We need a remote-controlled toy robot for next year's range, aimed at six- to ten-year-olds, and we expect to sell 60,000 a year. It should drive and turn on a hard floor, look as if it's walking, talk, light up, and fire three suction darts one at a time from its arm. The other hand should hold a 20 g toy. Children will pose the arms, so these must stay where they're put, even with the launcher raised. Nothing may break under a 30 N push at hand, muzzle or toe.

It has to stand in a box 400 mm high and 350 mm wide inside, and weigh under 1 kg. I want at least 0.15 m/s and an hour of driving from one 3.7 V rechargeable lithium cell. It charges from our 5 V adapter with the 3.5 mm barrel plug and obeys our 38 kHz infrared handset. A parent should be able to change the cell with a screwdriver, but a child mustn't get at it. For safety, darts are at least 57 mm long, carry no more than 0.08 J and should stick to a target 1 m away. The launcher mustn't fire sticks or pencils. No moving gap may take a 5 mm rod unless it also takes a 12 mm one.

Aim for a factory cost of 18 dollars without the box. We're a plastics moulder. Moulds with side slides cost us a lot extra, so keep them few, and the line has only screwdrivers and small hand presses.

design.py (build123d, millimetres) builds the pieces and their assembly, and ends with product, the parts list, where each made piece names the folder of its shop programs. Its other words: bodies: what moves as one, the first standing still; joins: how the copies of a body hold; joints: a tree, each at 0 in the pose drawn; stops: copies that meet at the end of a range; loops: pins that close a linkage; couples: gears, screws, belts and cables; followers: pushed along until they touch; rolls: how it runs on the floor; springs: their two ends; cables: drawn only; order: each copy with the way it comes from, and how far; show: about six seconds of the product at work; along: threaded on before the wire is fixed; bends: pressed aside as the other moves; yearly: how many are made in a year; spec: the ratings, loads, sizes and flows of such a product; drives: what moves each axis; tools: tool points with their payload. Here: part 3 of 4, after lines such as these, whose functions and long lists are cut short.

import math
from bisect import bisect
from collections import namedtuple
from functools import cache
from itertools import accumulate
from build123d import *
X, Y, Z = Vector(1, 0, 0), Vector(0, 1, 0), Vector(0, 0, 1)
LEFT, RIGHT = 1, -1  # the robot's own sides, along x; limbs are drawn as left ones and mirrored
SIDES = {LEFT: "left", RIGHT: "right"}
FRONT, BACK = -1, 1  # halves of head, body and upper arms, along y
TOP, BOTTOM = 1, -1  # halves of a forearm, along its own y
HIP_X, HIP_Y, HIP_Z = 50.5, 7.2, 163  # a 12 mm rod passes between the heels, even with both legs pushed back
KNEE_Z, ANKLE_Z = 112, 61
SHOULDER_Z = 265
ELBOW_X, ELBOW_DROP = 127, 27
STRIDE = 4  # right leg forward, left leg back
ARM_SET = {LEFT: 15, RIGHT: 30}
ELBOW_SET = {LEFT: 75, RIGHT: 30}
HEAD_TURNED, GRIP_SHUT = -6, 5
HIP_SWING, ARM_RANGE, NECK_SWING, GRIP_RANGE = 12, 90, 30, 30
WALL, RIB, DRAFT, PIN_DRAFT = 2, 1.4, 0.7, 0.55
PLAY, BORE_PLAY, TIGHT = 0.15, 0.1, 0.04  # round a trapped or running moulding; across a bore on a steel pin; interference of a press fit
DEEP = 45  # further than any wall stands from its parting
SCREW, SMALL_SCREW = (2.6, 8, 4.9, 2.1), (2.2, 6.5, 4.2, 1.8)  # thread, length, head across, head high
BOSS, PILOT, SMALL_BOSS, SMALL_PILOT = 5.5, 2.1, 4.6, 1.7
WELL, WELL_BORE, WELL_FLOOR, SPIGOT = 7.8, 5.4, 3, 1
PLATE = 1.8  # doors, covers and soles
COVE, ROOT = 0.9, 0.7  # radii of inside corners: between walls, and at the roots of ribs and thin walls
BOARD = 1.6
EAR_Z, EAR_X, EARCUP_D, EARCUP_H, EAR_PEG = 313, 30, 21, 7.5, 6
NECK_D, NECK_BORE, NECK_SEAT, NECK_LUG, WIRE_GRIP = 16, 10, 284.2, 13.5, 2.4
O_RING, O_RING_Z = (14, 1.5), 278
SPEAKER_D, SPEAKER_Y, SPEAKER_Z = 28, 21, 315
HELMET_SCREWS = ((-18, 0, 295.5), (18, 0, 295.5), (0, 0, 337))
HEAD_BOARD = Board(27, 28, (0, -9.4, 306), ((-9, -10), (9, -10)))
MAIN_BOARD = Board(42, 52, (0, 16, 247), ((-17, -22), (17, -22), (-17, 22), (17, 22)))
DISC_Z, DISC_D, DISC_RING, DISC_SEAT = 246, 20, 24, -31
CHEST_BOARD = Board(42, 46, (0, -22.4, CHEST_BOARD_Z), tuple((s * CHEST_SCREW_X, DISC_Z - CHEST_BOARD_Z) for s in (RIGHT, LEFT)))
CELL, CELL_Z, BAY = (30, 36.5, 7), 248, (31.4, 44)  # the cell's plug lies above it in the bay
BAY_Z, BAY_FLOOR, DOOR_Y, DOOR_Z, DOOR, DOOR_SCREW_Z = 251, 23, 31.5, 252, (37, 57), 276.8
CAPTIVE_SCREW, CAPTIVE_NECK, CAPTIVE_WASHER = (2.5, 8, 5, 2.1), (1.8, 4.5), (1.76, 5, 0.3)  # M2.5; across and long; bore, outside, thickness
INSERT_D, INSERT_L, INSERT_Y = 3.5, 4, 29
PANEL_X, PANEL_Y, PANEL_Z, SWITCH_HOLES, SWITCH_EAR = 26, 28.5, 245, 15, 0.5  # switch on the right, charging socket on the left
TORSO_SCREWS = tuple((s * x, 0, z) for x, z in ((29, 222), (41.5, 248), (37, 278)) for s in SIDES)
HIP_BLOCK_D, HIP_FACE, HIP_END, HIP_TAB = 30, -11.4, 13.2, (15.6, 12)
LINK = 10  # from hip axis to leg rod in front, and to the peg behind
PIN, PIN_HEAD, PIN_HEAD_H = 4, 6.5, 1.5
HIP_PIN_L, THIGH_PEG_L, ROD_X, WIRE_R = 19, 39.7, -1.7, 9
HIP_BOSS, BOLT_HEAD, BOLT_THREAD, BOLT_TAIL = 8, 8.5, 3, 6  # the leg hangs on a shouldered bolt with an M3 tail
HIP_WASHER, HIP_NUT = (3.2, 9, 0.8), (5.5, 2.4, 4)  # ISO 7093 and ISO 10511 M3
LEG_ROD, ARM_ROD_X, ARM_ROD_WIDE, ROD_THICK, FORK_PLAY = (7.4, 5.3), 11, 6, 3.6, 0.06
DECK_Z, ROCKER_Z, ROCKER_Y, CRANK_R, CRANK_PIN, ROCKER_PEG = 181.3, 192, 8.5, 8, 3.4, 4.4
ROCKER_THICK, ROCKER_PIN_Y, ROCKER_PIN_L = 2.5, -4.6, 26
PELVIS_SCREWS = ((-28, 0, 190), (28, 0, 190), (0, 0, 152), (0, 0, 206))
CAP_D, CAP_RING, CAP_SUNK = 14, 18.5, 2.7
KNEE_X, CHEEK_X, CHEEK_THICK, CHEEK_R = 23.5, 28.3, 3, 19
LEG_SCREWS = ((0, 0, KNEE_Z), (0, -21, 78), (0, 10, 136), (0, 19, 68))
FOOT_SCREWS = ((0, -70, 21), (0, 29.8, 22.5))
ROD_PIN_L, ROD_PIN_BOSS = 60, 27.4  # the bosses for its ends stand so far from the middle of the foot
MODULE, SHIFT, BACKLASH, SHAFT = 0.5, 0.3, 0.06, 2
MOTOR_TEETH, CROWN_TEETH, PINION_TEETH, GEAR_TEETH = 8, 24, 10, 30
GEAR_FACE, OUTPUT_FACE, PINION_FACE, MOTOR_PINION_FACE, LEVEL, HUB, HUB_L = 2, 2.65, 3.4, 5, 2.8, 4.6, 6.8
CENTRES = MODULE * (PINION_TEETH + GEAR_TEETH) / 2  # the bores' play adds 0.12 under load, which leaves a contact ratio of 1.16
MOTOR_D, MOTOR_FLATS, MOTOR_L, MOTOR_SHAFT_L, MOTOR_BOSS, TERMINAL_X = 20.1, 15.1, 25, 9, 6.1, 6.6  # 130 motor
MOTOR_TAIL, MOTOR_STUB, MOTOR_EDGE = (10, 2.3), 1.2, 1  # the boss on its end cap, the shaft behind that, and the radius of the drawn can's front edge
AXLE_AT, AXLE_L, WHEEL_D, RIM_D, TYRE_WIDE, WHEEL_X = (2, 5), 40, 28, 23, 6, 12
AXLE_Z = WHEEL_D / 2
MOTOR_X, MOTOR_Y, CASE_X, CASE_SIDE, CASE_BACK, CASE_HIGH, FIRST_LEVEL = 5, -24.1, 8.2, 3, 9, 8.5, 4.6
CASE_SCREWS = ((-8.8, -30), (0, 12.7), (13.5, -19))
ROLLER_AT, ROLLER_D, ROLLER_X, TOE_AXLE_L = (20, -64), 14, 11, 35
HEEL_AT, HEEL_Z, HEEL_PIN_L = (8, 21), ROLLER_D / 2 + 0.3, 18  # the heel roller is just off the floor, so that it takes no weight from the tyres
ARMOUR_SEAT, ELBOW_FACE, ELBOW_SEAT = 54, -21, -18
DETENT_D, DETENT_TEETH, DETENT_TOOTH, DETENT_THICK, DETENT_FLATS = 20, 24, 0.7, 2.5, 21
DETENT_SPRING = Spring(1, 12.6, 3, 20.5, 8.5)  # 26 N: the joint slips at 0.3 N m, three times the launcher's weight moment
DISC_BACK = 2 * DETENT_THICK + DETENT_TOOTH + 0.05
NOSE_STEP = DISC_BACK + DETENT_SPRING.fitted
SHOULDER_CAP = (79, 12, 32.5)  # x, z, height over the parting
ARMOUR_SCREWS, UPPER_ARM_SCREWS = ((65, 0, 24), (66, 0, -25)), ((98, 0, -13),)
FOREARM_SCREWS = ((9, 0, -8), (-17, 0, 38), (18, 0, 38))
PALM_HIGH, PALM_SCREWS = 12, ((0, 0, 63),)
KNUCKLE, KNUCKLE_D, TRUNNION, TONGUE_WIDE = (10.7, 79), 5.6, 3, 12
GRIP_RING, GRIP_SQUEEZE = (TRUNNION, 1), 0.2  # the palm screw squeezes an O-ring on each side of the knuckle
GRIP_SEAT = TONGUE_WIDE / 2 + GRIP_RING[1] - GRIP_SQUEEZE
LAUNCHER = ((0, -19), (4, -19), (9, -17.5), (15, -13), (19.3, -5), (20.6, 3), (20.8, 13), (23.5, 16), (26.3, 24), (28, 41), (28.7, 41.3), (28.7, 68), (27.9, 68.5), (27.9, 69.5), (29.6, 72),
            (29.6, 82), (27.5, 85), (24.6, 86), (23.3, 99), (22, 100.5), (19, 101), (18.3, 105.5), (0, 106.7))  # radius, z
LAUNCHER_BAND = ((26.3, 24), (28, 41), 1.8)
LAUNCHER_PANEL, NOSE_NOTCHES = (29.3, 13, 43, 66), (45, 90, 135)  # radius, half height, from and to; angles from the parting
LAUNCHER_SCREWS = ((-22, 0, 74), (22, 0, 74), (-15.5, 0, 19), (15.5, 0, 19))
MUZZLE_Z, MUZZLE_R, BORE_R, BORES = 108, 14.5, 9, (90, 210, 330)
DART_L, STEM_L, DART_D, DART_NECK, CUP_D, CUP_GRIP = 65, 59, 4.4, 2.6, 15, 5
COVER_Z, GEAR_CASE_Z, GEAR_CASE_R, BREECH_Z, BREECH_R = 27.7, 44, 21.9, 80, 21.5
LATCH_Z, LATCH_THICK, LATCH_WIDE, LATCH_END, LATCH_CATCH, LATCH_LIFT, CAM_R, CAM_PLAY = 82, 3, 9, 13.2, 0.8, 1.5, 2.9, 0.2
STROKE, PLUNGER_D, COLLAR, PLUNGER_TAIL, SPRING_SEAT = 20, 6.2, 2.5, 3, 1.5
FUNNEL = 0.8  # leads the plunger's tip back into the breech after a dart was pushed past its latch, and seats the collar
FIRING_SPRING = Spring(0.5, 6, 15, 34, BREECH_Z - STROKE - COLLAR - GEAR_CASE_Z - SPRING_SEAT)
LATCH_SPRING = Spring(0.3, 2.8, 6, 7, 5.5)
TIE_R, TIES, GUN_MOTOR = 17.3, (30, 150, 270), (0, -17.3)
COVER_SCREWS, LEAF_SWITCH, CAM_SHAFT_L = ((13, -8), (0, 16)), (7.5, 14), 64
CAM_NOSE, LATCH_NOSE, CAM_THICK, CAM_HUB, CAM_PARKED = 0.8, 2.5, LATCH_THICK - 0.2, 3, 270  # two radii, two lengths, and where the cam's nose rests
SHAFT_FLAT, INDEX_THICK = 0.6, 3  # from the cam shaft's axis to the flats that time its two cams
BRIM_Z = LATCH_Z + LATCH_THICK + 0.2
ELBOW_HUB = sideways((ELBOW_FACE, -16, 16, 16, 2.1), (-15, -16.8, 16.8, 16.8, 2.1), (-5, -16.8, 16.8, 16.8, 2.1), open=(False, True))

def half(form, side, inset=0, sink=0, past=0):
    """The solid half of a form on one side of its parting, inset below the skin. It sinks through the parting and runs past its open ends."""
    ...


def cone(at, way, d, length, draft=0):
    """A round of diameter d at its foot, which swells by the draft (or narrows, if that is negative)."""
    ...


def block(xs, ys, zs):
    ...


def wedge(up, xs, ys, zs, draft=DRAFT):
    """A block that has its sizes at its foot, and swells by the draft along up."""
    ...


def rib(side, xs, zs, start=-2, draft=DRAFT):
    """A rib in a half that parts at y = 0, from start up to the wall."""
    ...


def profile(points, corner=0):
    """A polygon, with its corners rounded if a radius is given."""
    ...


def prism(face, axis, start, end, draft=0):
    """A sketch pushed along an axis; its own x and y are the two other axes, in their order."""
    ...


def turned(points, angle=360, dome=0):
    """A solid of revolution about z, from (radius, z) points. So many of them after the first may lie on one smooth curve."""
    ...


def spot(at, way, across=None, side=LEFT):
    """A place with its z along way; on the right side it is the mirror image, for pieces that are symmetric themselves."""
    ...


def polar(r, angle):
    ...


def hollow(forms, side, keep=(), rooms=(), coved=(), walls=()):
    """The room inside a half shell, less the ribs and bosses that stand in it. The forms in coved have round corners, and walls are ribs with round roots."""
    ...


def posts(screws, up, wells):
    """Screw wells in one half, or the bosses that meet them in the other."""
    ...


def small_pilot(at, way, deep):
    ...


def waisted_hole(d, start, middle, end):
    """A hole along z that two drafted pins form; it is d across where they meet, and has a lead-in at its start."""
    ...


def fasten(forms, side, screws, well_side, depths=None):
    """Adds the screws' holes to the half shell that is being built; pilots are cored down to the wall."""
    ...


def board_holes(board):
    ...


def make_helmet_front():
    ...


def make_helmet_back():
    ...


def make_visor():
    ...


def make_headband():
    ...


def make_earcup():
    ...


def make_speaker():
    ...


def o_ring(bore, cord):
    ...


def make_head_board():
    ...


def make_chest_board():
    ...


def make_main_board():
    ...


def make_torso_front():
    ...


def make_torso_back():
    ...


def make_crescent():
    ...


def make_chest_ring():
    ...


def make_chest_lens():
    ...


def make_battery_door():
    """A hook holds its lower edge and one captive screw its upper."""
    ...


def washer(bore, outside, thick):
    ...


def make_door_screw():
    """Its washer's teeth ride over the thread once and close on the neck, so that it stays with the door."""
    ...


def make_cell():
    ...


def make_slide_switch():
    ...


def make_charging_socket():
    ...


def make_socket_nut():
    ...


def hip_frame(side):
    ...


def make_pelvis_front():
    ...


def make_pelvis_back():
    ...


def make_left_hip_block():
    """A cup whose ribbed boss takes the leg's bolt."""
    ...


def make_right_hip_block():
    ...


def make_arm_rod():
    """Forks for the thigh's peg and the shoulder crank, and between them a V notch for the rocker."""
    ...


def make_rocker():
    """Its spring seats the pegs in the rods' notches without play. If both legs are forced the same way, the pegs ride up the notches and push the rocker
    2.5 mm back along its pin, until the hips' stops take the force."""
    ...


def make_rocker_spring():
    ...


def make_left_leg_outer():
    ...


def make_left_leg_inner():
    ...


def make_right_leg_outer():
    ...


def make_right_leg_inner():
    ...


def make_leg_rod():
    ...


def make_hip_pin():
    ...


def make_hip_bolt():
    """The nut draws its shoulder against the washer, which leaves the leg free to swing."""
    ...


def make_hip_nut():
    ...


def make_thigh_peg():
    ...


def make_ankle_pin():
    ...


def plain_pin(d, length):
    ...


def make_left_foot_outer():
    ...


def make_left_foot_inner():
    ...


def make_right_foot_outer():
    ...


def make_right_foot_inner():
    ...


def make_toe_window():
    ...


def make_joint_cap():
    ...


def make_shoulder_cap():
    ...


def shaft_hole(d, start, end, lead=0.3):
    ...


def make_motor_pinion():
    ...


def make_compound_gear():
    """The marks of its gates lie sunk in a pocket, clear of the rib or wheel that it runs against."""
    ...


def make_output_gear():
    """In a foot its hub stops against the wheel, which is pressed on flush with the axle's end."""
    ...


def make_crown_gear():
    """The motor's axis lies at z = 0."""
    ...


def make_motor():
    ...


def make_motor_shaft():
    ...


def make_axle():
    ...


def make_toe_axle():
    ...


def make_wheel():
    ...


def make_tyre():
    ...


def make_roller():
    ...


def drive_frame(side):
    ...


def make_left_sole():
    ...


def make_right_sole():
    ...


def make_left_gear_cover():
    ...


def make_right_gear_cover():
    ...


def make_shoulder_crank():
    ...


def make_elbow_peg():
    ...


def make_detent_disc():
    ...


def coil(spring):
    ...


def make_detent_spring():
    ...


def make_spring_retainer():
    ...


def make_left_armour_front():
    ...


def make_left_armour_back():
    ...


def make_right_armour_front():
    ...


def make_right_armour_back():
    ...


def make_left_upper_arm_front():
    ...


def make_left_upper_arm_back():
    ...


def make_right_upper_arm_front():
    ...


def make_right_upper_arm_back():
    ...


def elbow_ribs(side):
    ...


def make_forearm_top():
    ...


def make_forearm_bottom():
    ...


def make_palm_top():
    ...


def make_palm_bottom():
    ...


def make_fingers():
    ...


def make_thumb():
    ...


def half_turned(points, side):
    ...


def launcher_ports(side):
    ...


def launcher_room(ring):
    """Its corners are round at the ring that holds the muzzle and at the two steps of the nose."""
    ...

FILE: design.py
def launcher_half(side):
    front, rear = BRIM_Z + PLATE + 0.1, BREECH_Z - 0.1
    ring = lambda r, z0, z1: turned(((r, z0), (32, z0 - 0.8), (32, z1 + 0.8), (r, z1)))
    cable_gap = rib(side, (9.5, 15.5), (30, 42), draft=-DRAFT)
    room = launcher_room(ring(BREECH_R - 1.6, front + 0.2, front + 0.2 + RIB)) & block((-DEEP, DEEP), (-side, side * DEEP), (-DEEP, MUZZLE_Z))
    housing, seat, *ribs = elbow_ribs(side)
    keep = [*posts(LAUNCHER_SCREWS, Y * side, side == BOTTOM), *ribs, ring(GEAR_CASE_R + PLAY, 38, 38 + RIB) - cable_gap, ring(BREECH_R - 1.4, rear - RIB - 0.2, rear - 0.2),
            *(rib(side, (s * (BREECH_R + 0.5), s * 32), (rear - 0.8, LATCH_Z - 0.3), 2.1) for s in SIDES)]  # the last two hold the barrel block's keys
    keep += [rib(side, (x - 3, x + 3), (z + 1.5, rear - 0.9)) for x, _, z in LAUNCHER_SCREWS[:2] if side == BOTTOM]  # webs behind the breech ring
    panel_r, panel_high, *panel_zs = LAUNCHER_PANEL
    nose = turned(((23.3, 93), (26, 93), (26, 102), (22, 102), (22.2, 98)))
    with BuildPart() as launcher:
        add([half_turned(LAUNCHER, side), half(ELBOW_HUB, side)])
        add(cone((0, 0, 40), Z, 2 * panel_r, 30) & wedge(Y * side, (-32, 32), (0, side * panel_high), panel_zs, -2))  # side panels
        add([nose & rib(side, (x - 1.2, x + 1.2), (94, 103), 5) for x, _ in (polar(23, a) for a in NOSE_NOTCHES)], mode=Mode.SUBTRACT)
        add(launcher_ports(side), mode=Mode.SUBTRACT)
        add(hollow([ELBOW_HUB], side, keep, [room], walls=[housing, seat]), mode=Mode.SUBTRACT)
        fasten([ELBOW_HUB], side, LAUNCHER_SCREWS, BOTTOM, [15, 15, 14, 14])
    return launcher.part


def make_launcher_top():
    return launcher_half(TOP)


def make_launcher_bottom():
    return launcher_half(BOTTOM)


def make_launcher_band():
    (r0, z0), (r1, z1), thick = LAUNCHER_BAND
    with BuildPart() as band:
        add(turned(((r0 + 0.05, z0), (r0 + thick - 0.4, z0 + 0.2), (r0 + thick + 0.1, z0 + 1), (r1 + thick, z1 - 1), (r1 + thick - 0.3, z1 - 0.3), (r1 + 0.03, z1 - 0.1)), 180))
    return band.part


def meeting(a, to_a, b, to_b):
    """The point at these distances from a and b, left of the way from a to b."""
    a, way = Vector(a), Vector(b) - Vector(a)
    along = (to_a ** 2 - to_b ** 2 + way.length ** 2) / (2 * way.length)
    found = a + way.normalized() * along + Z.cross(way.normalized()) * math.sqrt(to_a ** 2 - along ** 2)
    return found.X, found.Y


def launcher_pins():
    first = meeting(GUN_MOTOR, MODULE * (MOTOR_TEETH + GEAR_TEETH) / 2, (0, 0), CENTRES + 1.3)
    return first, meeting(first, CENTRES, (0, 0), CENTRES)


def gear_level(k):
    """Where the k-th wheel of the cam drive starts; its pinion points back."""
    return GEAR_CASE_Z - PLATE - 0.3 - k * LEVEL


def tie_end():
    """The third tie post keeps the motor in its seat."""
    return GEAR_CASE_Z + MOTOR_L + MOTOR_TAIL[1] + 0.1


def make_barrel_block():
    """Three spring tubes behind a breech plate that guides the latches."""
    w, end, spring_end = LATCH_WIDE / 2 + 0.1, LATCH_END + LATCH_LIFT + 0.4, LATCH_END + LATCH_SPRING.fitted
    guide = profile(((7, w), (end, w), (end, 1.55), (spring_end, 1.55), (spring_end, -1.55), (end, -1.55), (end, -w), (7, -w),
                     (7, -w - RIB), (end + RIB, -w - RIB), (end + RIB, -3), (spring_end + RIB, -3), (spring_end + RIB, 3), (end + RIB, 3), (end + RIB, w + RIB), (7, w + RIB)))
    with BuildPart() as barrels:
        with BuildSketch(Plane.XY.offset(BREECH_Z)):
            Circle(BREECH_R)
            Rectangle(2 * BREECH_R + 6, 4)  # keys
        extrude(amount=LATCH_Z - BREECH_Z)
        add([cone((*polar(BORE_R, a), BREECH_Z), -Z, 10.2, BREECH_Z - GEAR_CASE_Z, -PIN_DRAFT) for a in BORES])
        add([Rot(Z=a) * prism(guide, "z", LATCH_Z, BRIM_Z) for a in BORES])
        add([Pos(polar(TIE_R, a)) * turned(((0, tie_end()), (SMALL_BOSS / 2, tie_end()), (SMALL_BOSS / 2 + 0.15, BREECH_Z + 1), (SMALL_BOSS / 2, BRIM_Z), (0, BRIM_Z))) for a in TIES])
        add([cone((*polar(BORE_R, a), BREECH_Z), -Z, PLUNGER_D + 0.2, 37, PIN_DRAFT) for a in BORES], mode=Mode.SUBTRACT)
        add([Pos(polar(BORE_R, a)) * shaft_hole(DART_D + 0.4, BREECH_Z, LATCH_Z + 1, FUNNEL) for a in BORES], mode=Mode.SUBTRACT)
        add([cone((0, 0, BREECH_Z - 1), Z, HUB + 0.15, 4), *(Pos(polar(TIE_R, a)) * waisted_hole(SMALL_PILOT - 0.1, tie_end() - 0.1, BREECH_Z + 0.6, BRIM_Z + 1) for a in TIES)], mode=Mode.SUBTRACT)
        add(cone((*GUN_MOTOR, tie_end() - 0.1), Z, SHAFT + 0.5, MOTOR_STUB + 0.5), mode=Mode.SUBTRACT)  # clears the motor's shaft
    return barrels.part


def make_muzzle():
    r, top = MUZZLE_R, MUZZLE_Z
    with BuildPart() as muzzle:
        add(turned(((0, top - 1), (r - 1.8, top - 1), (r - 1.5, top), (r - 0.6, top), (r - 0.1, top - 0.6), (r + 0.15, BRIM_Z + PLATE), (BREECH_R, BRIM_Z + PLATE), (BREECH_R, BRIM_Z),
                    (r - 1.5, BRIM_Z), (r - 1.8, top - 2.8), (0, top - 2.8))))
        brim, floor = (muzzle.edges().filter_by(GeomType.CIRCLE).filter_by_position(Axis.Z, z - 0.1, z + 0.1).sort_by(SortBy.RADIUS)[0] for z in (BRIM_Z + PLATE, top - 2.8))
        fillet([brim, floor], COVE)
        add([cone((*polar(BORE_R, a), BRIM_Z), Z, DART_D + 3.9, top - BRIM_Z - 2, PIN_DRAFT) for a in BORES])  # barrels
        add(cone((0, 0, top - 1.5), Z, 5, 1.5, -5))
        add([cone((*polar(BORE_R, a), BRIM_Z), Z, DART_D + 0.3, top - BRIM_Z, PIN_DRAFT) for a in BORES], mode=Mode.SUBTRACT)
        add([cone((*polar(BORE_R, a), top - 3), Z, 2.5, 3) for a in TIES], mode=Mode.SUBTRACT)  # vents between the bores
        add([cone((*polar(TIE_R, a), BRIM_Z), Z, SMALL_SCREW[0] + 0.2, PLATE) for a in TIES], mode=Mode.SUBTRACT)
    return muzzle.part


def tie_wells(wall=0):
    return [cone((*polar(TIE_R, a), tie_end() - PLATE + wall), -Z, 4.7 + 2 * wall, 30, PIN_DRAFT) for a in TIES[:2]]


def make_cam_gear_case():
    """Closes the spring tubes, carries the motor in front and the gears behind."""
    r, floor, (first, second), (mx, my) = GEAR_CASE_R, GEAR_CASE_Z - PLATE, launcher_pins(), GUN_MOTOR
    with BuildPart() as case:
        add(turned(((0, GEAR_CASE_Z), (r - 0.2, GEAR_CASE_Z), (r, COVER_Z), (r - 1.3, COVER_Z), (r - 1.5, floor), (0, floor))))
        fillet([edge for rims in case.edges().filter_by(GeomType.CIRCLE).group_by(Axis.Z)[1:] for edge in rims], COVE)
        add([cone((*polar(TIE_R, a), tie_end()), -Z, 7, tie_end() - GEAR_CASE_Z + 0.5, PIN_DRAFT) for a in TIES[:2]])
        add([cone((*polar(BORE_R, a), GEAR_CASE_Z), Z, PLUNGER_D + 0.7, SPRING_SEAT, -3) for a in BORES])
        add([cone((*at, COVER_Z), Z, SMALL_BOSS, floor - COVER_Z + 0.5, DRAFT) for at in COVER_SCREWS])
        add([cone((*second, gear_level(1) + 0.2), Z, 3.8, LEVEL + 0.5, DRAFT), wedge(Z, (-2.8, 2.8), (my + MOTOR_FLATS / 2 + 0.05, my + MOTOR_FLATS / 2 + 1.6), (GEAR_CASE_Z, GEAR_CASE_Z + 7), -DRAFT)])
        add([*tie_wells(), *(cone((*polar(TIE_R, a), tie_end() - 3), Z, SMALL_SCREW[0] + 0.2, 4) for a in TIES[:2])], mode=Mode.SUBTRACT)
        add([cone((mx, my, floor - 1), Z, MOTOR_BOSS + 0.1, 3), cone((0, 0, floor - 1), Z, SHAFT + 0.15, 4), *(cone((*at, 35), Z, SHAFT - 0.03, GEAR_CASE_Z - 35) for at in (first, second)),
             *(small_pilot((*at, COVER_Z - 1), Z, floor - COVER_Z + 1) for at in COVER_SCREWS)], mode=Mode.SUBTRACT)
    return case.part


def make_cam_gear_cover():
    first, second = launcher_pins()
    with BuildPart() as cover:
        add(cone((0, 0, COVER_Z), -Z, 2 * GEAR_CASE_R, PLATE, -2))
        add([cone((*first, COVER_Z), Z, 4.4, gear_level(4) - COVER_Z), cone((*LEAF_SWITCH, COVER_Z), Z, SMALL_BOSS, 2.9)])
        add([cone((*at, COVER_Z - PLATE), -Z, 4.4, 1.2, -5) for at in (first, second)])  # close the gear pins' holes
        with BuildSketch(Plane.XY.offset(COVER_Z - PLATE)), Locations(LEAF_SWITCH):  # holds the leaf switch's foot on three sides
            Rectangle(8.4, 8)
            with Locations((-1, 0)):
                Rectangle(8.04, 5.64, mode=Mode.SUBTRACT)
        extrude(amount=-1.4)
        add([cone((0, 0, 20), Z, HUB + 0.15, 12), cone((*LEAF_SWITCH, 20), Z, SMALL_PILOT, 12), *(cone((*at, COVER_Z - PLATE + 0.05), Z, SHAFT + 0.06, 6) for at in (first, second)),
             *(cone((*at, 20), Z, SMALL_SCREW[0] + 0.2, 12) for at in COVER_SCREWS)], mode=Mode.SUBTRACT)
    return cover.part


def cam_bore(start, end, flat):
    """A press fit on the cam shaft, whose flat looks toward this angle."""
    return shaft_hole(SHAFT - TIGHT, start, end) - Rot(Z=flat) * block((SHAFT_FLAT, SHAFT), (-SHAFT, SHAFT), (start - 1, end + 1))


def make_release_cam():
    """It touches a latch within 41 degrees of its bore, so that all three are home for 38 degrees between two shots."""
    throw = CAM_R + CAM_PLAY + LATCH_LIFT - CAM_NOSE
    flank = math.degrees(math.acos((CAM_R - CAM_NOSE) / throw))
    with BuildPart() as cam:
        with BuildSketch():
            with BuildLine():
                heel = CenterArc((0, 0), CAM_R, flank, 360 - 2 * flank)
                nose = CenterArc((throw, 0), CAM_NOSE, -flank, 2 * flank)
                Line(heel @ 1, nose @ 0)
                Line(nose @ 1, heel @ 0)
            make_face()
        extrude(amount=CAM_THICK)
        add(cone((0, 0, 0), -Z, HUB, CAM_HUB))
        add(cam_bore(-CAM_HUB, LATCH_THICK, 180 - CAM_PARKED), mode=Mode.SUBTRACT)
    return cam.part


def make_index_cam():
    """A lobe holds the leaf switch shut for each shot, and lets it open as the latch comes home. The controller then brakes the motor,
    which stops the cam some 20 degrees on.."""
    with BuildPart() as cam:
        with BuildSketch():
            Circle(2.8)
            with PolarLocations(2.9, len(BORES), 60):
                Circle(1.4)
        extrude(amount=INDEX_THICK)
        add(cam_bore(0, INDEX_THICK, 180), mode=Mode.SUBTRACT)
    return cam.part


def cam_levels():
    """Where cam shaft, index cam and release cam stand along the launcher."""
    return BRIM_Z - 0.2 - CAM_SHAFT_L, gear_level(4) - HUB_L - INDEX_THICK, LATCH_Z + 0.15


def cam_flats():
    """From and to along the cam shaft; each cam is pressed on to the end of its flat."""
    shaft, index, release = cam_levels()
    return (0, index + INDEX_THICK - shaft), (release - CAM_HUB - shaft, CAM_SHAFT_L)


def make_cam_shaft():
    with BuildPart() as shaft:
        add(plain_pin(SHAFT, CAM_SHAFT_L))
        add([block((-SHAFT, -SHAFT_FLAT), (-SHAFT, SHAFT), zs) for zs in cam_flats()], mode=Mode.SUBTRACT)
    return shaft.part

def make_latch():
    w, apex = LATCH_WIDE / 2, CAM_R + CAM_PLAY - LATCH_NOSE * (math.sqrt(2) - 1)
    with BuildPart() as latch:
        with BuildSketch() as outline:
            Polygon((apex, 0), (apex + w, -w), (LATCH_END, -w), (LATCH_END, w), (apex + w, w), align=None)
            fillet(outline.vertices().sort_by(Axis.X)[1:], 0.6)
            fillet(outline.vertices().sort_by(Axis.X)[0], LATCH_NOSE)
        extrude(amount=LATCH_THICK)
        r = DART_D / 2 + 0.2
        add(Pos(BORE_R - LATCH_CATCH - 0.2) * turned(((0, 0), (r, 0), (r, LATCH_THICK - 1), (r + 0.6, LATCH_THICK), (0, LATCH_THICK))), mode=Mode.SUBTRACT)
        add(cone((BORE_R - LATCH_LIFT - 0.2, 0, 0), Z, 2 * r, LATCH_THICK), mode=Mode.SUBTRACT)  # clears the dart when lifted
    return latch.part


def make_latch_spring():
    return coil(LATCH_SPRING)


def make_firing_spring():
    return coil(FIRING_SPRING)


def make_plunger():
    r, nose = PLUNGER_D / 2, DART_NECK / 2
    with BuildPart() as plunger:
        add(turned(((0, -COLLAR - PLUNGER_TAIL), (1.6, -COLLAR - PLUNGER_TAIL), (1.9, -COLLAR), (r, -COLLAR), (r, 0.1), (r + 0.1 - FUNNEL, FUNNEL), (nose, FUNNEL),
                    (nose - 0.2, STROKE - 0.3), (nose - 0.5, STROKE), (0, STROKE))))
    return plunger.part


def make_dart_stem():
    """The latch drops into the neck at its tail; the cup is moulded round the neck at its head."""
    r, neck, catch, end = DART_D / 2, DART_NECK / 2, LATCH_Z - BREECH_Z + 0.05, STEM_L
    with BuildPart() as stem:
        add(turned(((0, 0), (1.2, 0), (r, catch - 0.5), (r, catch), (neck, catch + 0.02), (neck, catch + LATCH_THICK + 0.3), (r, catch + LATCH_THICK + 1), (r, end - 3.5),
                    (1.5, end - 3.2), (1.5, end - 1.5), (r, end - 1.2), (r, end), (0, end))))
    return stem.part


def make_dart_cup():
    """From the stem's head."""
    r, rim = CUP_D / 2, DART_L - STEM_L
    with BuildPart() as cup:
        add(turned(((0, -CUP_GRIP), (3.2, -CUP_GRIP), (3.5, 0.5), (r, rim - 0.8), (r, rim), (r - 0.6, rim), (2, 2.2), (0, 2))))
        add(Pos(Z=-STEM_L) * make_dart_stem(), mode=Mode.SUBTRACT)
    return cup.part


def make_leaf_switch():
    with BuildPart() as switch:
        add([block((-2.6, 3), (-2.8, 2.8), (-PLATE, 0)), block((-5, -2.6), (-2.8, 2.8), (-5, 0)), block((-3.1, -2.9), (-17, 5.5), (-4.8, -2.4)),
             block((-4.2, -4), (0, 5.5), (-4.8, -2.4))])  # foot, body, second blade and tails
        add(block((-3.6, -3), (-17, -16), (-4.1, -3.1)))  # its contact, which the leaf meets after 0.3 of the lobe's 1 mm; the blade yields the rest
        add(cone((0, 0, -3), Z, SMALL_SCREW[0] + 0.2, 4), mode=Mode.SUBTRACT)
    return switch.part


def make_switch_leaf():
    with BuildPart() as leaf:
        add(block((-4.2, -4), (-18, -2.8), (-4.8, -2.4)))
    return leaf.part


def screw(d, length, head, high, point=None):
    """A pan head tapping screw, or a machine screw whose point is a chamfer of that size."""
    tip, taper = (d / 2 - point, point) if point else (0.1 * d, 0.8 * d)
    with BuildPart() as part:
        add(turned(((0, -length), (tip, -length), (d / 2, taper - length), (d / 2, 0), (head / 2, 0), (head / 2, 0.58 * high), (head / 3, high), (0, high))))
        with Locations((0, 0, high)):
            Box(head / 2, 0.6, high, mode=Mode.SUBTRACT)
            Box(0.6, head / 2, high, mode=Mode.SUBTRACT)
    return part.part



def swung(z, angle):
    return Pos(Z=z) * Rot(X=angle) * Pos(Z=-z)


def lift(side):
    """How far the thigh's peg has raised the arm rod."""
    return LINK * math.sin(math.radians(side * STRIDE))


def crank_angle(rise):
    return math.degrees(math.asin(rise / CRANK_R))


TRUNK = Pos(Z=(HIP_Z - ANKLE_Z) * (math.cos(math.radians(STRIDE)) - 1))
HEAD = TRUNK * Rot(Z=HEAD_TURNED)
ROCKER_ANGLE = math.degrees(math.asin(lift(LEFT) / ARM_ROD_X))
ROCKER = TRUNK * Pos(Y=ROCKER_Y, Z=ROCKER_Z) * Rot(Y=-ROCKER_ANGLE) * Rot(X=90)
ROCKER_SEAT = TRUNK * spot((0, ROCKER_Y + ROCKER_THICK, ROCKER_Z), Y)
HIP = {s: TRUNK * hip_frame(s) for s in SIDES}
LEG = {s: HIP[s] * swung(HIP_Z, s * STRIDE) for s in SIDES}
FOOT = {s: LEG[s] * swung(ANKLE_Z, -s * STRIDE) for s in SIDES}
DRIVE = {s: FOOT[s] * drive_frame(s) for s in SIDES}
CRANK = {s: TRUNK * Pos(Z=SHOULDER_Z) * Rot(X=-crank_angle(lift(s))) for s in SIDES}
ARM = {s: CRANK[s] * Rot(X=-ARM_SET[s]) for s in SIDES}
ELBOW = {s: ARM[s] * Pos(s * ELBOW_X, 0, -ELBOW_DROP) * Rot(X=-ELBOW_SET[s]) for s in SIDES}
GUN, HAND = (ELBOW[s] * Rot(X=180) for s in SIDES)
FOOT_MOTOR = {s: DRIVE[s] * spot((MOTOR_X, MOTOR_Y, AXLE_Z), Y, X, s) for s in SIDES}
CAM_MOTOR = GUN * spot((*GUN_MOTOR, GEAR_CASE_Z), -Z)
DETENTS = [frame[s] * spot((seat, 0, 0), X, -Y, s) for frame, seat in ((ARM, ARMOUR_SEAT), (ELBOW, ELBOW_SEAT)) for s in SIDES]
BARRELS = [GUN * Rot(Z=a) for a in BORES]
FINGERS = HAND * spot((KNUCKLE[0], 0, KNUCKLE[1]), Z.rotate(Axis.Y, -GRIP_SHUT), X.rotate(Axis.Y, -GRIP_SHUT), RIGHT)
SWITCH_SEAT = TRUNK * spot((-PANEL_X, PANEL_Y, PANEL_Z), Y, -X)
SOCKET_SEAT = TRUNK * spot((PANEL_X, PANEL_Y, PANEL_Z), Y)


def phases(centres, angle, teeth):
    """How each wheel of a train is turned, so that it meshes with the pinion before it."""
    for a, b in zip(centres, centres[1:]):
        line = math.degrees(math.atan2(b[1] - a[1], b[0] - a[0]))
        angle, teeth = line + 180 + 180 / GEAR_TEETH - (angle - line) * teeth / GEAR_TEETH, PINION_TEETH
        yield b, angle


def foot_train(side):
    """Crown gear, two compound gears and the output gear, stacked by turns on pin and axle."""
    frame, pin = DRIVE[side] * spot((MOTOR_X, 0, AXLE_Z), -X, -Y, side), (CENTRES, 0)
    wheels = phases([pin, (0, 0), pin, (0, 0)], 0, PINION_TEETH)
    return [frame * Pos(pin), *(frame * Pos(*at, FIRST_LEVEL + k * LEVEL) * Rot(Z=angle) for k, (at, angle) in enumerate(wheels))]


def cam_train():
    wheels = phases([GUN_MOTOR, *launcher_pins(), *launcher_pins(), (0, 0)], 0, MOTOR_TEETH)
    return [GUN * Pos(*at, gear_level(k)) * Rot(Z=angle) * Rot(X=180) for k, (at, angle) in enumerate(wheels)]


FOOT_TRAIN, CAM_TRAIN = {s: foot_train(s) for s in SIDES}, cam_train()


def in_wells(frame, screws, up, side=LEFT):
    return [frame * spot(Vector(at) + up * WELL_FLOOR, up, side=side) for at in screws]


def on_board(frame, board, side):
    y = board.at[1] - BOARD * (side == BACK)
    return [frame * spot((x, y, z), -Y * side) for x, z in board_holes(board)]


def wheel_places(out):
    return [DRIVE[s] * spot((way * out, 0, AXLE_Z), X * way, side=s) for s in SIDES for way in SIDES]


if __name__ == "__main__":
    shell_screw, small_screw = screw(*SCREW), screw(*SMALL_SCREW)
    motor, motor_shaft, pinion, compound, output = make_motor(), make_motor_shaft(), make_motor_pinion(), make_compound_gear(), make_output_gear()
    crown, disc, crank, peg = make_crown_gear(), make_detent_disc(), make_shoulder_crank(), make_elbow_peg()
    motors, (shaft_z, index_z, release_z) = [*FOOT_MOTOR.values(), CAM_MOTOR], cam_levels()
    assembly = Compound(children=[
        TRUNK * make_torso_back(),  # Torso back-1
        TRUNK * make_torso_front(),  # Torso front-1
        TRUNK * make_crescent(),  # Crescent-1
        TRUNK * spot((0, DISC_SEAT, DISC_Z), -Y) * make_chest_ring(),  # Chest ring-1
        TRUNK * spot((0, DISC_SEAT, DISC_Z), -Y) * make_chest_lens(),  # Chest lens-1
        TRUNK * spot(CHEST_BOARD.at, -Y) * make_chest_board(),  # Chest board-1
        TRUNK * spot(MAIN_BOARD.at, -Y) * make_main_board(),  # Main board-1
        TRUNK * spot((0, BAY_FLOOR, CELL_Z), Y) * make_cell(),  # Cell-1
        TRUNK * spot((0, DOOR_Y, DOOR_Z), Y) * make_battery_door(),  # Battery door-1
        SWITCH_SEAT * make_slide_switch(),  # Slide switch-1
        SOCKET_SEAT * make_charging_socket(),  # Charging socket-1
        SOCKET_SEAT * Pos(Z=-PLATE) * make_socket_nut(),  # Socket nut-1
        *[SWITCH_SEAT * Pos(0, s * SWITCH_HOLES / 2, SWITCH_EAR) * small_screw for s in SIDES],  # Switch screw
        TRUNK * spot((0, DOOR_Y + PLATE, DOOR_SCREW_Z), Y) * make_door_screw(),  # Door screw-1
        TRUNK * spot((0, INSERT_Y, DOOR_SCREW_Z), Y) * washer(*CAPTIVE_WASHER),  # Door screw washer-1
        TRUNK * spot((0, INSERT_Y, DOOR_SCREW_Z), Y) * washer(CAPTIVE_SCREW[0], INSERT_D, -INSERT_L),  # Door insert-1
        *[place * small_screw for place in on_board(TRUNK, MAIN_BOARD, BACK) + on_board(TRUNK, CHEST_BOARD, FRONT) + on_board(HEAD, HEAD_BOARD, FRONT)],  # Board screw
        *[place * shell_screw for place in in_wells(TRUNK, TORSO_SCREWS, Y)],  # Torso screw
        HEAD * make_helmet_front(),  # Helmet front-1
        HEAD * make_helmet_back(),  # Helmet back-1
        HEAD * make_visor(),  # Visor-1
        HEAD * make_headband(),  # Headband-1
        *[HEAD * spot((EAR_X, 0, EAR_Z), X, side=s) * make_earcup() for s in SIDES],  # Earcup
        HEAD * spot(HEAD_BOARD.at, -Y) * make_head_board(),  # Head board-1
        HEAD * spot((0, SPEAKER_Y, SPEAKER_Z), Y, -X) * make_speaker(),  # Speaker-1
        HEAD * Pos(Z=O_RING_Z) * o_ring(*O_RING),  # Neck ring-1
        *[place * shell_screw for place in in_wells(HEAD, HELMET_SCREWS, Y)],  # Helmet screw
        TRUNK * make_pelvis_back(),  # Pelvis back-1
        TRUNK * make_pelvis_front(),  # Pelvis front-1
        *[place * shell_screw for place in in_wells(TRUNK, PELVIS_SCREWS, Y)],  # Pelvis screw
        ROCKER * make_rocker(),  # Rocker-1
        TRUNK * spot((0, ROCKER_PIN_Y, ROCKER_Z), Y) * plain_pin(PIN, ROCKER_PIN_L),  # Rocker pin-1
        ROCKER_SEAT * make_rocker_spring(),  # Rocker spring-1
        *[TRUNK * spot((s * ARM_ROD_X - ROD_THICK / 2, 0, lift(s)), X, Y) * make_arm_rod() for s in SIDES],  # Arm rod
        HIP[LEFT] * make_left_hip_block(),  # Left hip block-1
        HIP[RIGHT] * make_right_hip_block(),  # Right hip block-1
        *[HIP[s] * spot((ROD_X + 0.1, 0, HIP_Z), X, side=s) * make_hip_bolt() for s in SIDES],  # Hip bolt
        *[HIP[s] * spot((HIP_FACE - HIP_BOSS, 0, HIP_Z), -X, side=s) * washer(*HIP_WASHER) for s in SIDES],  # Hip washer
        *[HIP[s] * spot((HIP_FACE - HIP_BOSS - HIP_WASHER[2], 0, HIP_Z), -X, side=s) * make_hip_nut() for s in SIDES],  # Hip nut
        *[HIP[s] * spot((ROD_X + 0.1, -LINK, HIP_Z), X, side=s) * make_hip_pin() for s in SIDES],  # Hip pin
        *[HIP[s] * Pos(0, -LINK, HIP_Z) * Rot(X=s * STRIDE) * spot((ROD_X, 0, 0), -X, -Z, s) * make_leg_rod() for s in SIDES],  # Leg rod
        LEG[LEFT] * make_left_leg_inner(),  # Left leg inner-1
        LEG[LEFT] * make_left_leg_outer(),  # Left leg outer-1
        LEG[RIGHT] * make_right_leg_inner(),  # Right leg inner-1
        LEG[RIGHT] * make_right_leg_outer(),  # Right leg outer-1
        *[place * shell_screw for s in SIDES for place in in_wells(LEG[s], LEG_SCREWS, -X, s)],  # Leg screw
        *[LEG[s] * spot((ROD_X, LINK, HIP_Z), X, side=s) * make_thigh_peg() for s in SIDES],  # Thigh peg
        *[LEG[s] * spot((KNEE_X - CAP_SUNK, 0, KNEE_Z), X, side=s) * make_joint_cap() for s in SIDES],  # Knee cap
        FOOT[LEFT] * make_left_foot_inner(),  # Left foot inner-1
        FOOT[LEFT] * make_left_foot_outer(),  # Left foot outer-1
        FOOT[RIGHT] * make_right_foot_inner(),  # Right foot inner-1
        FOOT[RIGHT] * make_right_foot_outer(),  # Right foot outer-1
        *[FOOT[s] * make_toe_window() for s in SIDES],  # Toe window
        *[place * shell_screw for s in SIDES for place in in_wells(FOOT[s], FOOT_SCREWS, -X, s)],  # Foot screw
        *[FOOT[s] * spot((CHEEK_X + CHEEK_THICK, 0, ANKLE_Z), X, side=s) * make_joint_cap() for s in SIDES],  # Ankle cap
        *[FOOT[s] * spot((-CHEEK_X - CHEEK_THICK, 0, ANKLE_Z), -X, side=s) * make_ankle_pin() for s in SIDES],  # Ankle pin
        *[FOOT[s] * spot((-ROD_PIN_L / 2, -LINK, ANKLE_Z), X, side=s) * plain_pin(PIN, ROD_PIN_L) for s in SIDES],  # Rod pin
        DRIVE[LEFT] * make_left_sole(),  # Left sole-1
        DRIVE[RIGHT] * make_right_sole(),  # Right sole-1
        DRIVE[LEFT] * make_left_gear_cover(),  # Left gear cover-1
        DRIVE[RIGHT] * make_right_gear_cover(),  # Right gear cover-1
        *[DRIVE[s] * spot((*at, AXLE_Z + PLATE), Z, side=s) * small_screw for s in SIDES for at in CASE_SCREWS],  # Gear cover screw
        *[place * motor for place in motors],  # Motor
        *[place * motor_shaft for place in motors],  # Motor shaft
        *[FOOT_MOTOR[s] * Pos(Z=MOTOR_SHAFT_L - MOTOR_PINION_FACE) * Rot(Z=180 / MOTOR_TEETH) * pinion for s in SIDES],  # Motor pinion
        CAM_MOTOR * Pos(Z=2) * pinion,  # Motor pinion-3
        *[FOOT_TRAIN[s][0] * crown for s in SIDES],  # Crown gear
        *[place * compound for place in FOOT_TRAIN[LEFT][1:3] + FOOT_TRAIN[RIGHT][1:3] + CAM_TRAIN[:4]],  # Compound gear
        *[train[-1] * output for train in (*FOOT_TRAIN.values(), CAM_TRAIN)],  # Output gear
        *[DRIVE[s] * spot((-10, -CENTRES, AXLE_Z), X, side=s) * plain_pin(SHAFT, 20) for s in SIDES],  # Gear pin
        *[DRIVE[s] * spot((-AXLE_L / 2, 0, AXLE_Z), X, side=s) * make_axle() for s in SIDES],  # Axle
        *[place * make_wheel() for place in wheel_places(WHEEL_X)],  # Wheel
        *[place * make_tyre() for place in wheel_places(AXLE_L / 2 - TYRE_WIDE)],  # Tyre
        *[DRIVE[s] * spot((ROLLER_AT[0] - TOE_AXLE_L / 2, ROLLER_AT[1], ROLLER_D / 2), X, side=s) * make_toe_axle() for s in SIDES],  # Toe axle
        *[DRIVE[s] * spot((ROLLER_AT[0] + way * ROLLER_X, ROLLER_AT[1], ROLLER_D / 2), X * way, side=s) * make_roller() for s in SIDES for way in SIDES],  # Roller
        *[DRIVE[s] * spot((HEEL_AT[0] + TYRE_WIDE / 2, HEEL_AT[1], HEEL_Z), -X, side=s) * make_roller() for s in SIDES],  # Heel roller
        *[DRIVE[s] * spot((HEEL_AT[0] - HEEL_PIN_L / 2, HEEL_AT[1], HEEL_Z), X, side=s) * plain_pin(SHAFT, HEEL_PIN_L) for s in SIDES],  # Heel pin
        *[CRANK[s] * spot((ARMOUR_SEAT, 0, 0), X, -Y, s) * crank for s in SIDES],  # Shoulder crank
        *[ARM[s] * spot((ELBOW_X + ELBOW_SEAT, 0, -ELBOW_DROP), X, -Y, s) * peg for s in SIDES],  # Elbow peg
        *[place * disc for place in DETENTS],  # Detent disc
        *[place * Pos(Z=DISC_BACK) * make_detent_spring() for place in DETENTS],  # Detent spring
        *[place * Pos(Z=NOSE_STEP) * make_spring_retainer() for place in DETENTS],  # Spring retainer
        ARM[LEFT] * make_left_armour_front(),  # Left armour front-1
        ARM[LEFT] * make_left_armour_back(),  # Left armour back-1
        ARM[RIGHT] * make_right_armour_front(),  # Right armour front-1
        ARM[RIGHT] * make_right_armour_back(),  # Right armour back-1
        *[ARM[s] * spot((SHOULDER_CAP[0], CAP_SUNK - SHOULDER_CAP[2], SHOULDER_CAP[1]), -Y, (-1, 0, 1.5), s) * make_shoulder_cap() for s in SIDES],  # Shoulder cap
        *[place * shell_screw for s in SIDES for place in in_wells(ARM[s], ARMOUR_SCREWS, Y, s)],  # Armour screw
        ARM[LEFT] * make_left_upper_arm_front(),  # Left upper arm front-1
        ARM[LEFT] * make_left_upper_arm_back(),  # Left upper arm back-1
        ARM[RIGHT] * make_right_upper_arm_front(),  # Right upper arm front-1
        ARM[RIGHT] * make_right_upper_arm_back(),  # Right upper arm back-1
        *[place * shell_screw for s in SIDES for place in in_wells(ARM[s], UPPER_ARM_SCREWS, Y, s)],  # Upper arm screw
        HAND * make_forearm_top(),  # Forearm top-1
        HAND * make_forearm_bottom(),  # Forearm bottom-1
        *[place * shell_screw for place in in_wells(HAND, FOREARM_SCREWS, -Y, RIGHT)],  # Forearm screw
        HAND * make_palm_top(),  # Palm top-1
        HAND * make_palm_bottom(),  # Palm bottom-1
        *[place * shell_screw for place in in_wells(HAND, PALM_SCREWS, -Y, RIGHT)],  # Palm screw
        HAND * Rot(Z=180) * make_thumb(),  # Thumb-1
        FINGERS * make_fingers(),  # Fingers-1
        *[FINGERS * spot((0, s * (TONGUE_WIDE / 2 + GRIP_SEAT) / 2, 0), Y) * o_ring(*GRIP_RING) for s in (TOP, BOTTOM)],  # Grip ring
        GUN * make_launcher_top(),  # Launcher top-1
        GUN * make_launcher_bottom(),  # Launcher bottom-1
        *[place * shell_screw for place in in_wells(GUN, LAUNCHER_SCREWS, -Y)],  # Launcher screw
        *[GUN * Rot(Z=a) * make_launcher_band() for a in (0, 180)],  # Launcher band
        GUN * make_barrel_block(),  # Barrel block-1
        GUN * make_muzzle(),  # Muzzle-1
        GUN * make_cam_gear_case(),  # Cam gear case-1
        GUN * make_cam_gear_cover(),  # Cam gear cover-1
        *[GUN * Pos(*polar(TIE_R, a), BRIM_Z + PLATE) * small_screw for a in TIES],  # Muzzle screw
        *[GUN * spot((*polar(TIE_R, a), tie_end() - PLATE), -Z) * small_screw for a in TIES[:2]],  # Cam case screw
        *[GUN * spot((*at, COVER_Z - PLATE), -Z) * small_screw for at in COVER_SCREWS],  # Cam cover screw
        GUN * spot((*LEAF_SWITCH, COVER_Z - 2 * PLATE), -Z) * small_screw,  # Cam cover screw-3
        GUN * Pos(*LEAF_SWITCH, COVER_Z - PLATE) * make_leaf_switch(),  # Leaf switch-1
        GUN * Pos(*LEAF_SWITCH, COVER_Z - PLATE) * make_switch_leaf(),  # Switch leaf-1
        *[GUN * Pos(*at, GEAR_CASE_Z - 18) * plain_pin(SHAFT, 18) for at in launcher_pins()],  # Cam gear pin
        GUN * Pos(Z=shaft_z) * make_cam_shaft(),  # Cam shaft-1
        GUN * Pos(Z=release_z) * Rot(Z=CAM_PARKED) * make_release_cam(),  # Release cam-1
        GUN * Pos(Z=index_z + INDEX_THICK) * Rot(X=180) * make_index_cam(),  # Index cam-1
        *[place * Pos(Z=LATCH_Z + 0.1) * make_latch() for place in BARRELS],  # Latch
        *[place * spot((LATCH_END, 0, LATCH_Z + 0.1 + LATCH_THICK / 2), X) * make_latch_spring() for place in BARRELS],  # Latch spring
        *[place * Pos(BORE_R, 0, GEAR_CASE_Z + SPRING_SEAT) * make_firing_spring() for place in BARRELS],  # Firing spring
        *[place * Pos(BORE_R, 0, BREECH_Z - STROKE) * make_plunger() for place in BARRELS],  # Plunger
        *[place * Pos(BORE_R, 0, BREECH_Z) * make_dart_stem() for place in BARRELS],  # Dart stem
        *[place * Pos(BORE_R, 0, BREECH_Z + STEM_L) * make_dart_cup() for place in BARRELS],  # Dart cup
    ])


# ---- The product

def at(frame, *place):
    return [round(v, 3) for v in (frame * Pos(*place)).position]


def way(frame, direction):
    return [round(v, 5) for v in (frame * Pos(direction)).position - frame.position]


def copies(name, *numbers):
    return [f"{name}-{n}" for n in numbers or (1,)]


def each(name, side, count=1):
    """The copies of a piece on one side; the left ones are numbered first."""
    return copies(name, *range(1 + count * (side == RIGHT), 1 + count + count * (side == RIGHT)))


def one(name, side):
    return each(name, side)[0]


def handed(name, side):
    return f"{SIDES[side].title()} {name}-1"


def made(material, finish, *names, **more):
    return {name: {"folder": name.lower().replace(" ", "_"), "material": material, "finish": finish, **more} for name in names}


def bought(what, *names, **more):
    return {name: {"bought": what, **more} for name in names}


def pairs(*names):
    return [f"{word.title()} {name}" for name in names for word in SIDES.values()]


WHITE, GREY, DARK, NATURAL = "#f4f4f2 plastic", "#b4b6ba plastic", "#26272b plastic", "#eeeadf plastic"
MOTOR = "small brushed DC motor 130, 3.7 V, 13000 rpm, with knurled shaft and 100 nF suppressor"
LEAF = "leaf switch with 15 mm blades, normally open, contact gap 0.4 mm, 0.5 A 12 V"
SOCKET = "charging jack for a 3.5 mm barrel plug, M8 neck with nut, 5 V 1 A"
pieces = {
    **made("ABS", WHITE, "Torso back", "Torso front", "Battery door", "Helmet front", "Helmet back", "Pelvis back", "Pelvis front", "Forearm top", "Forearm bottom",
           "Palm top", "Palm bottom", "Launcher top", "Launcher bottom", "Shoulder cap", "Wheel",
           *pairs("leg inner", "leg outer", "foot inner", "foot outer", "armour front", "armour back")),
    **made("ABS", WHITE, "Knee cap", "Ankle cap", folder="joint_cap"),
    **made("ABS", "#dcdddf plastic", "Chest ring", *pairs("upper arm front", "upper arm back")),
    **made("ABS", GREY, "Thumb", "Fingers", "Barrel block", "Cam gear case", "Cam gear cover", *pairs("hip block", "sole", "gear cover")),
    **made("ABS", DARK, "Headband"), **made("ABS", "#55575c plastic", "Earcup", "Muzzle"), **made("ABS", "#1268c8 plastic", "Launcher band"),
    **made("PC", "#1b1c20 plastic", "Visor", "Chest lens"), **made("PC", "#1283d6 plastic", "Crescent"),  # smoked and tinted: they pass lamp light and infrared
    **made("PC", "#a9abb0 plastic", "Toe window"),
    **made("acetal (POM)", NATURAL, "Rocker", "Motor pinion", "Crown gear", "Compound gear", "Output gear", "Roller", "Shoulder crank",
           "Elbow peg", "Release cam", "Index cam", "Plunger"),
    **made("acetal (POM)", NATURAL, "Heel roller", folder="roller"),
    **made("PA6", NATURAL, "Detent disc", "Latch"), **made("PA6-GF30", NATURAL, "Arm rod", "Leg rod"),
    **made("TPE", "black rubber", "Tyre"), **made("TPE", "#ee4430 plastic", "Dart cup"), **made("PP", "#f57a35 plastic", "Dart stem"),
    **made("cold-heading steel C10C", "nickel", "Hip pin", "Hip bolt", "Thigh peg", "Ankle pin", "Axle", "Toe axle", "Cam shaft"),
    **made("spring steel", "steel", "Detent spring", "Rocker spring", "Latch spring", "Firing spring"),
    **made("FR4", "green", "Main board", "Chest board", "Head board"),
    **bought("TAPPING 2.6x8", *(f"{name} screw" for name in ("Torso", "Helmet", "Pelvis", "Leg", "Foot", "Armour", "Upper arm", "Forearm", "Palm", "Launcher"))),
    **bought("TAPPING 2.2x6.5", *(f"{name} screw" for name in ("Switch", "Board", "Gear cover", "Muzzle", "Cam case", "Cam cover"))),
    **bought("ORING 14x1.5", "Neck ring"), **bought("ORING 3x1", "Grip ring"),
    **bought("ISO2338 2x20", "Gear pin"), **bought("ISO2338 2x18", "Cam gear pin", "Heel pin"), **bought("ISO2338 4x26", "Rocker pin"),
    **bought("hardened dowel pin 4 x 60, steel, DIN 6325", "Rod pin", material="hardened steel", finish="steel"),  # springs back from 50 N on the toe
    **bought("ISO10511 M3", "Hip nut"), **bought("large or penny washer ISO7093 M3, 9 x 0.8, zinc steel", "Hip washer", material="steel", finish="zinc steel"),
    **bought("push-on retaining washer for a 9 mm shaft, spring steel", "Spring retainer", material="spring steel", finish="blackened steel"),
    **bought("captive pan head screw M2.5 x 8, cross recess, with a waisted shank", "Door screw", material="steel", finish="zinc steel",
             threads=[{"male": True, "d": 2.5, "pitch": 0.45, "from": [0, 0, -CAPTIVE_NECK[1]], "to": [0, 0, -CAPTIVE_SCREW[1]]}]),
    **bought("toothed retaining washer for an M2.5 captive screw, spring steel", "Door screw washer", material="spring steel", finish="steel", flexible=True),
    **bought("INSERT M2.5x4", "Door insert"),
    **bought(MOTOR, "Motor", material="steel", finish="zinc steel", grams=16.6), **bought(MOTOR, "Motor shaft", material="steel", finish="steel", grams=0.27),
    **bought("lithium polymer pouch cell 703035, 3.7 V, 700 mAh, high rate, with protection board, 10k B3435 thermistor and JST XH plug", "Cell", material="foil pouch", finish="silver foil", grams=15),
    **bought("toy speaker, 28 mm, mylar cone, 8 ohm 0.5 W", "Speaker", material="zinc steel", finish="zinc steel", grams=5.5),
    **bought("panel slide switch SPDT, 3 A 6 V, with plain ears", "Slide switch", material="steel", finish="black plastic", grams=1.2),
    **bought(SOCKET, "Charging socket", material="pa6, glass-filled", finish="black plastic", grams=1, threads=[{"male": True, "d": 8, "pitch": 0.75, "from": [0, 0, -12], "to": [0, 0, 0]}]),
    **bought(SOCKET, "Socket nut", material="brass", finish="nickel", grams=0.6, threads=[{"male": False, "d": 8, "pitch": 0.75, "from": [0, 0, -2], "to": [0, 0, 0]}]),
    **bought(LEAF, "Leaf switch", material="PBT", finish="black plastic", grams=0.3),
    **bought(LEAF, "Switch leaf", material="phosphor bronze", finish="bronze", grams=0.04, flexible=True),
}

bodies = {"torso": ["Torso back-1"], "rocker": ["Rocker-1"], "fingers": ["Fingers-1", *copies("Grip ring", 1, 2)],
          "head": ["Helmet front-1", "Helmet back-1", "Visor-1", "Headband-1", *copies("Earcup", 1, 2), "Head board-1", "Speaker-1", "Neck ring-1",
                   *copies("Helmet screw", 1, 2, 3), *copies("Board screw", 7, 8)],
          "left forearm": ["Launcher top-1", "Launcher bottom-1", *copies("Launcher screw", 1, 2, 3, 4), *copies("Launcher band", 1, 2), "Barrel block-1", "Muzzle-1",
                           "Cam gear case-1", "Cam gear cover-1", *copies("Muzzle screw", 1, 2, 3), *copies("Cam case screw", 1, 2), *copies("Cam cover screw", 1, 2, 3),
                           "Leaf switch-1", "Switch leaf-1", *copies("Cam gear pin", 1, 2), "Motor-3",
                           *copies("Latch spring", 1, 2, 3), *copies("Firing spring", 1, 2, 3)],
          "right forearm": ["Forearm top-1", "Forearm bottom-1", *copies("Forearm screw", 1, 2, 3), "Palm top-1", "Palm bottom-1", "Palm screw-1", "Thumb-1"],
          "cam": ["Cam shaft-1", "Release cam-1", "Index cam-1", "Output gear-3"], "cam motor": ["Motor shaft-3", "Motor pinion-3"]}
joins = [["Cell-1", "Torso back-1", "glue"],  # a pad of foam tape, which peels off by its tab when the cell is changed
         ["Door insert-1", "Torso back-1", "press"], ["Door screw washer-1", "Door screw-1", "press"],
         ["Visor-1", "Helmet front-1", "glue"], ["Speaker-1", "Helmet back-1", "glue"], ["Crescent-1", "Torso front-1", "glue"],
         ["Launcher band-1", "Launcher top-1", "glue"], ["Launcher band-2", "Launcher bottom-1", "glue"], ["Motor pinion-3", "Motor shaft-3", "press"],
         *([name, "Cam shaft-1", "press"] for name in bodies["cam"][1:]), *([name, "Cam gear case-1", "press"] for name in copies("Cam gear pin", 1, 2))]
joints, stops, loops, couples, followers, springs, drives = [], [], [], [], [], [], []


def joint(name, kind, on, frame, place, axis, moves=None, **more):
    joints.append({"name": name, "type": kind, "on": on, "moves": moves or name, "at": at(frame, *place), "axis": way(frame, axis), **more})


def spring(copy, start, end, frame, length):
    springs.append({"copy": copy, "from": [start, at(frame, 0, 0, 0)], "to": [end, at(frame, 0, 0, length)]})


def detent(name, inner, outer, frame, setting, hub, number, halves):
    """A joint that is posed by hand: its toothed disc, spring and stops. Hub, disc, spring and retainer are a cartridge that holds itself together."""
    seat, disc = DETENTS[number - 1], f"Detent disc-{number}"
    bodies[f"{name} detent"] = [disc]
    bodies[inner] += [f"Detent spring-{number}", f"Spring retainer-{number}"]
    joins.append([f"Spring retainer-{number}", hub, "press"])
    joint(name, "hinge", inner, frame, (seat.position - frame.position).dot(X) * X, -X, outer, range=[-setting, ARM_RANGE - setting], holds_by=[disc, hub])
    joint(f"{name} detent", "slide", outer, seat, (0, 0, DISC_BACK), Z, range=[0, DETENT_TOOTH + 0.1])
    followers.append({"joint": f"{name} detent", "between": [disc, hub], "toward": -1})
    spring(f"Detent spring-{number}", f"{name} detent", inner, seat * Pos(Z=DISC_BACK), DETENT_SPRING.fitted)
    stops.extend({"joint": name, "at": end, "between": [hub, shell]} for end, shell in zip((-setting, ARM_RANGE - setting), halves))


def gear_train(names, ratios, motor):
    """A drive and its couples, from the output back to the motor; names are (joint, copy)."""
    ratio, passed = abs(math.prod(ratios)), MESH ** len(ratios)
    drives.append({"joint": names[0][0], "by": [f"Motor-{motor}", f"Motor shaft-{motor}"], "rated": round(MOTOR_RATED * ratio * passed, 3),
                   "peak": round(MOTOR_STALL * ratio * passed, 2), "speed": int(6 * MOTOR_RPM / ratio)})
    for (slow, wheel), (fast, pinion), ratio in zip(names, names[1:], ratios):
        couples.append({"follows": fast, "drive": slow, "ratio": ratio, "between": [pinion, wheel]})


STAGE = GEAR_TEETH / PINION_TEETH
MOTOR_RPM, MOTOR_RATED, MOTOR_STALL = 10000, 0.001, 0.0034  # N m at that speed (0.53 A), and stalled behind driver and leads (1.5 A)
MESH = 0.9  # what each mesh passes on
ROD_TRAVEL = LINK * math.sin(math.radians(HIP_SWING))

joint("neck", "hinge", "torso", TRUNK, (0, 0, NECK_SEAT), Z, "head", range=[-NECK_SWING - HEAD_TURNED, NECK_SWING - HEAD_TURNED], holds_by=["Neck ring-1", "Torso back-1"])
stops += [{"joint": "neck", "at": s * NECK_SWING - HEAD_TURNED, "between": ["Helmet front-1", "Torso back-1"]} for s in SIDES]
rock = math.degrees(math.asin(ROD_TRAVEL / ARM_ROD_X))
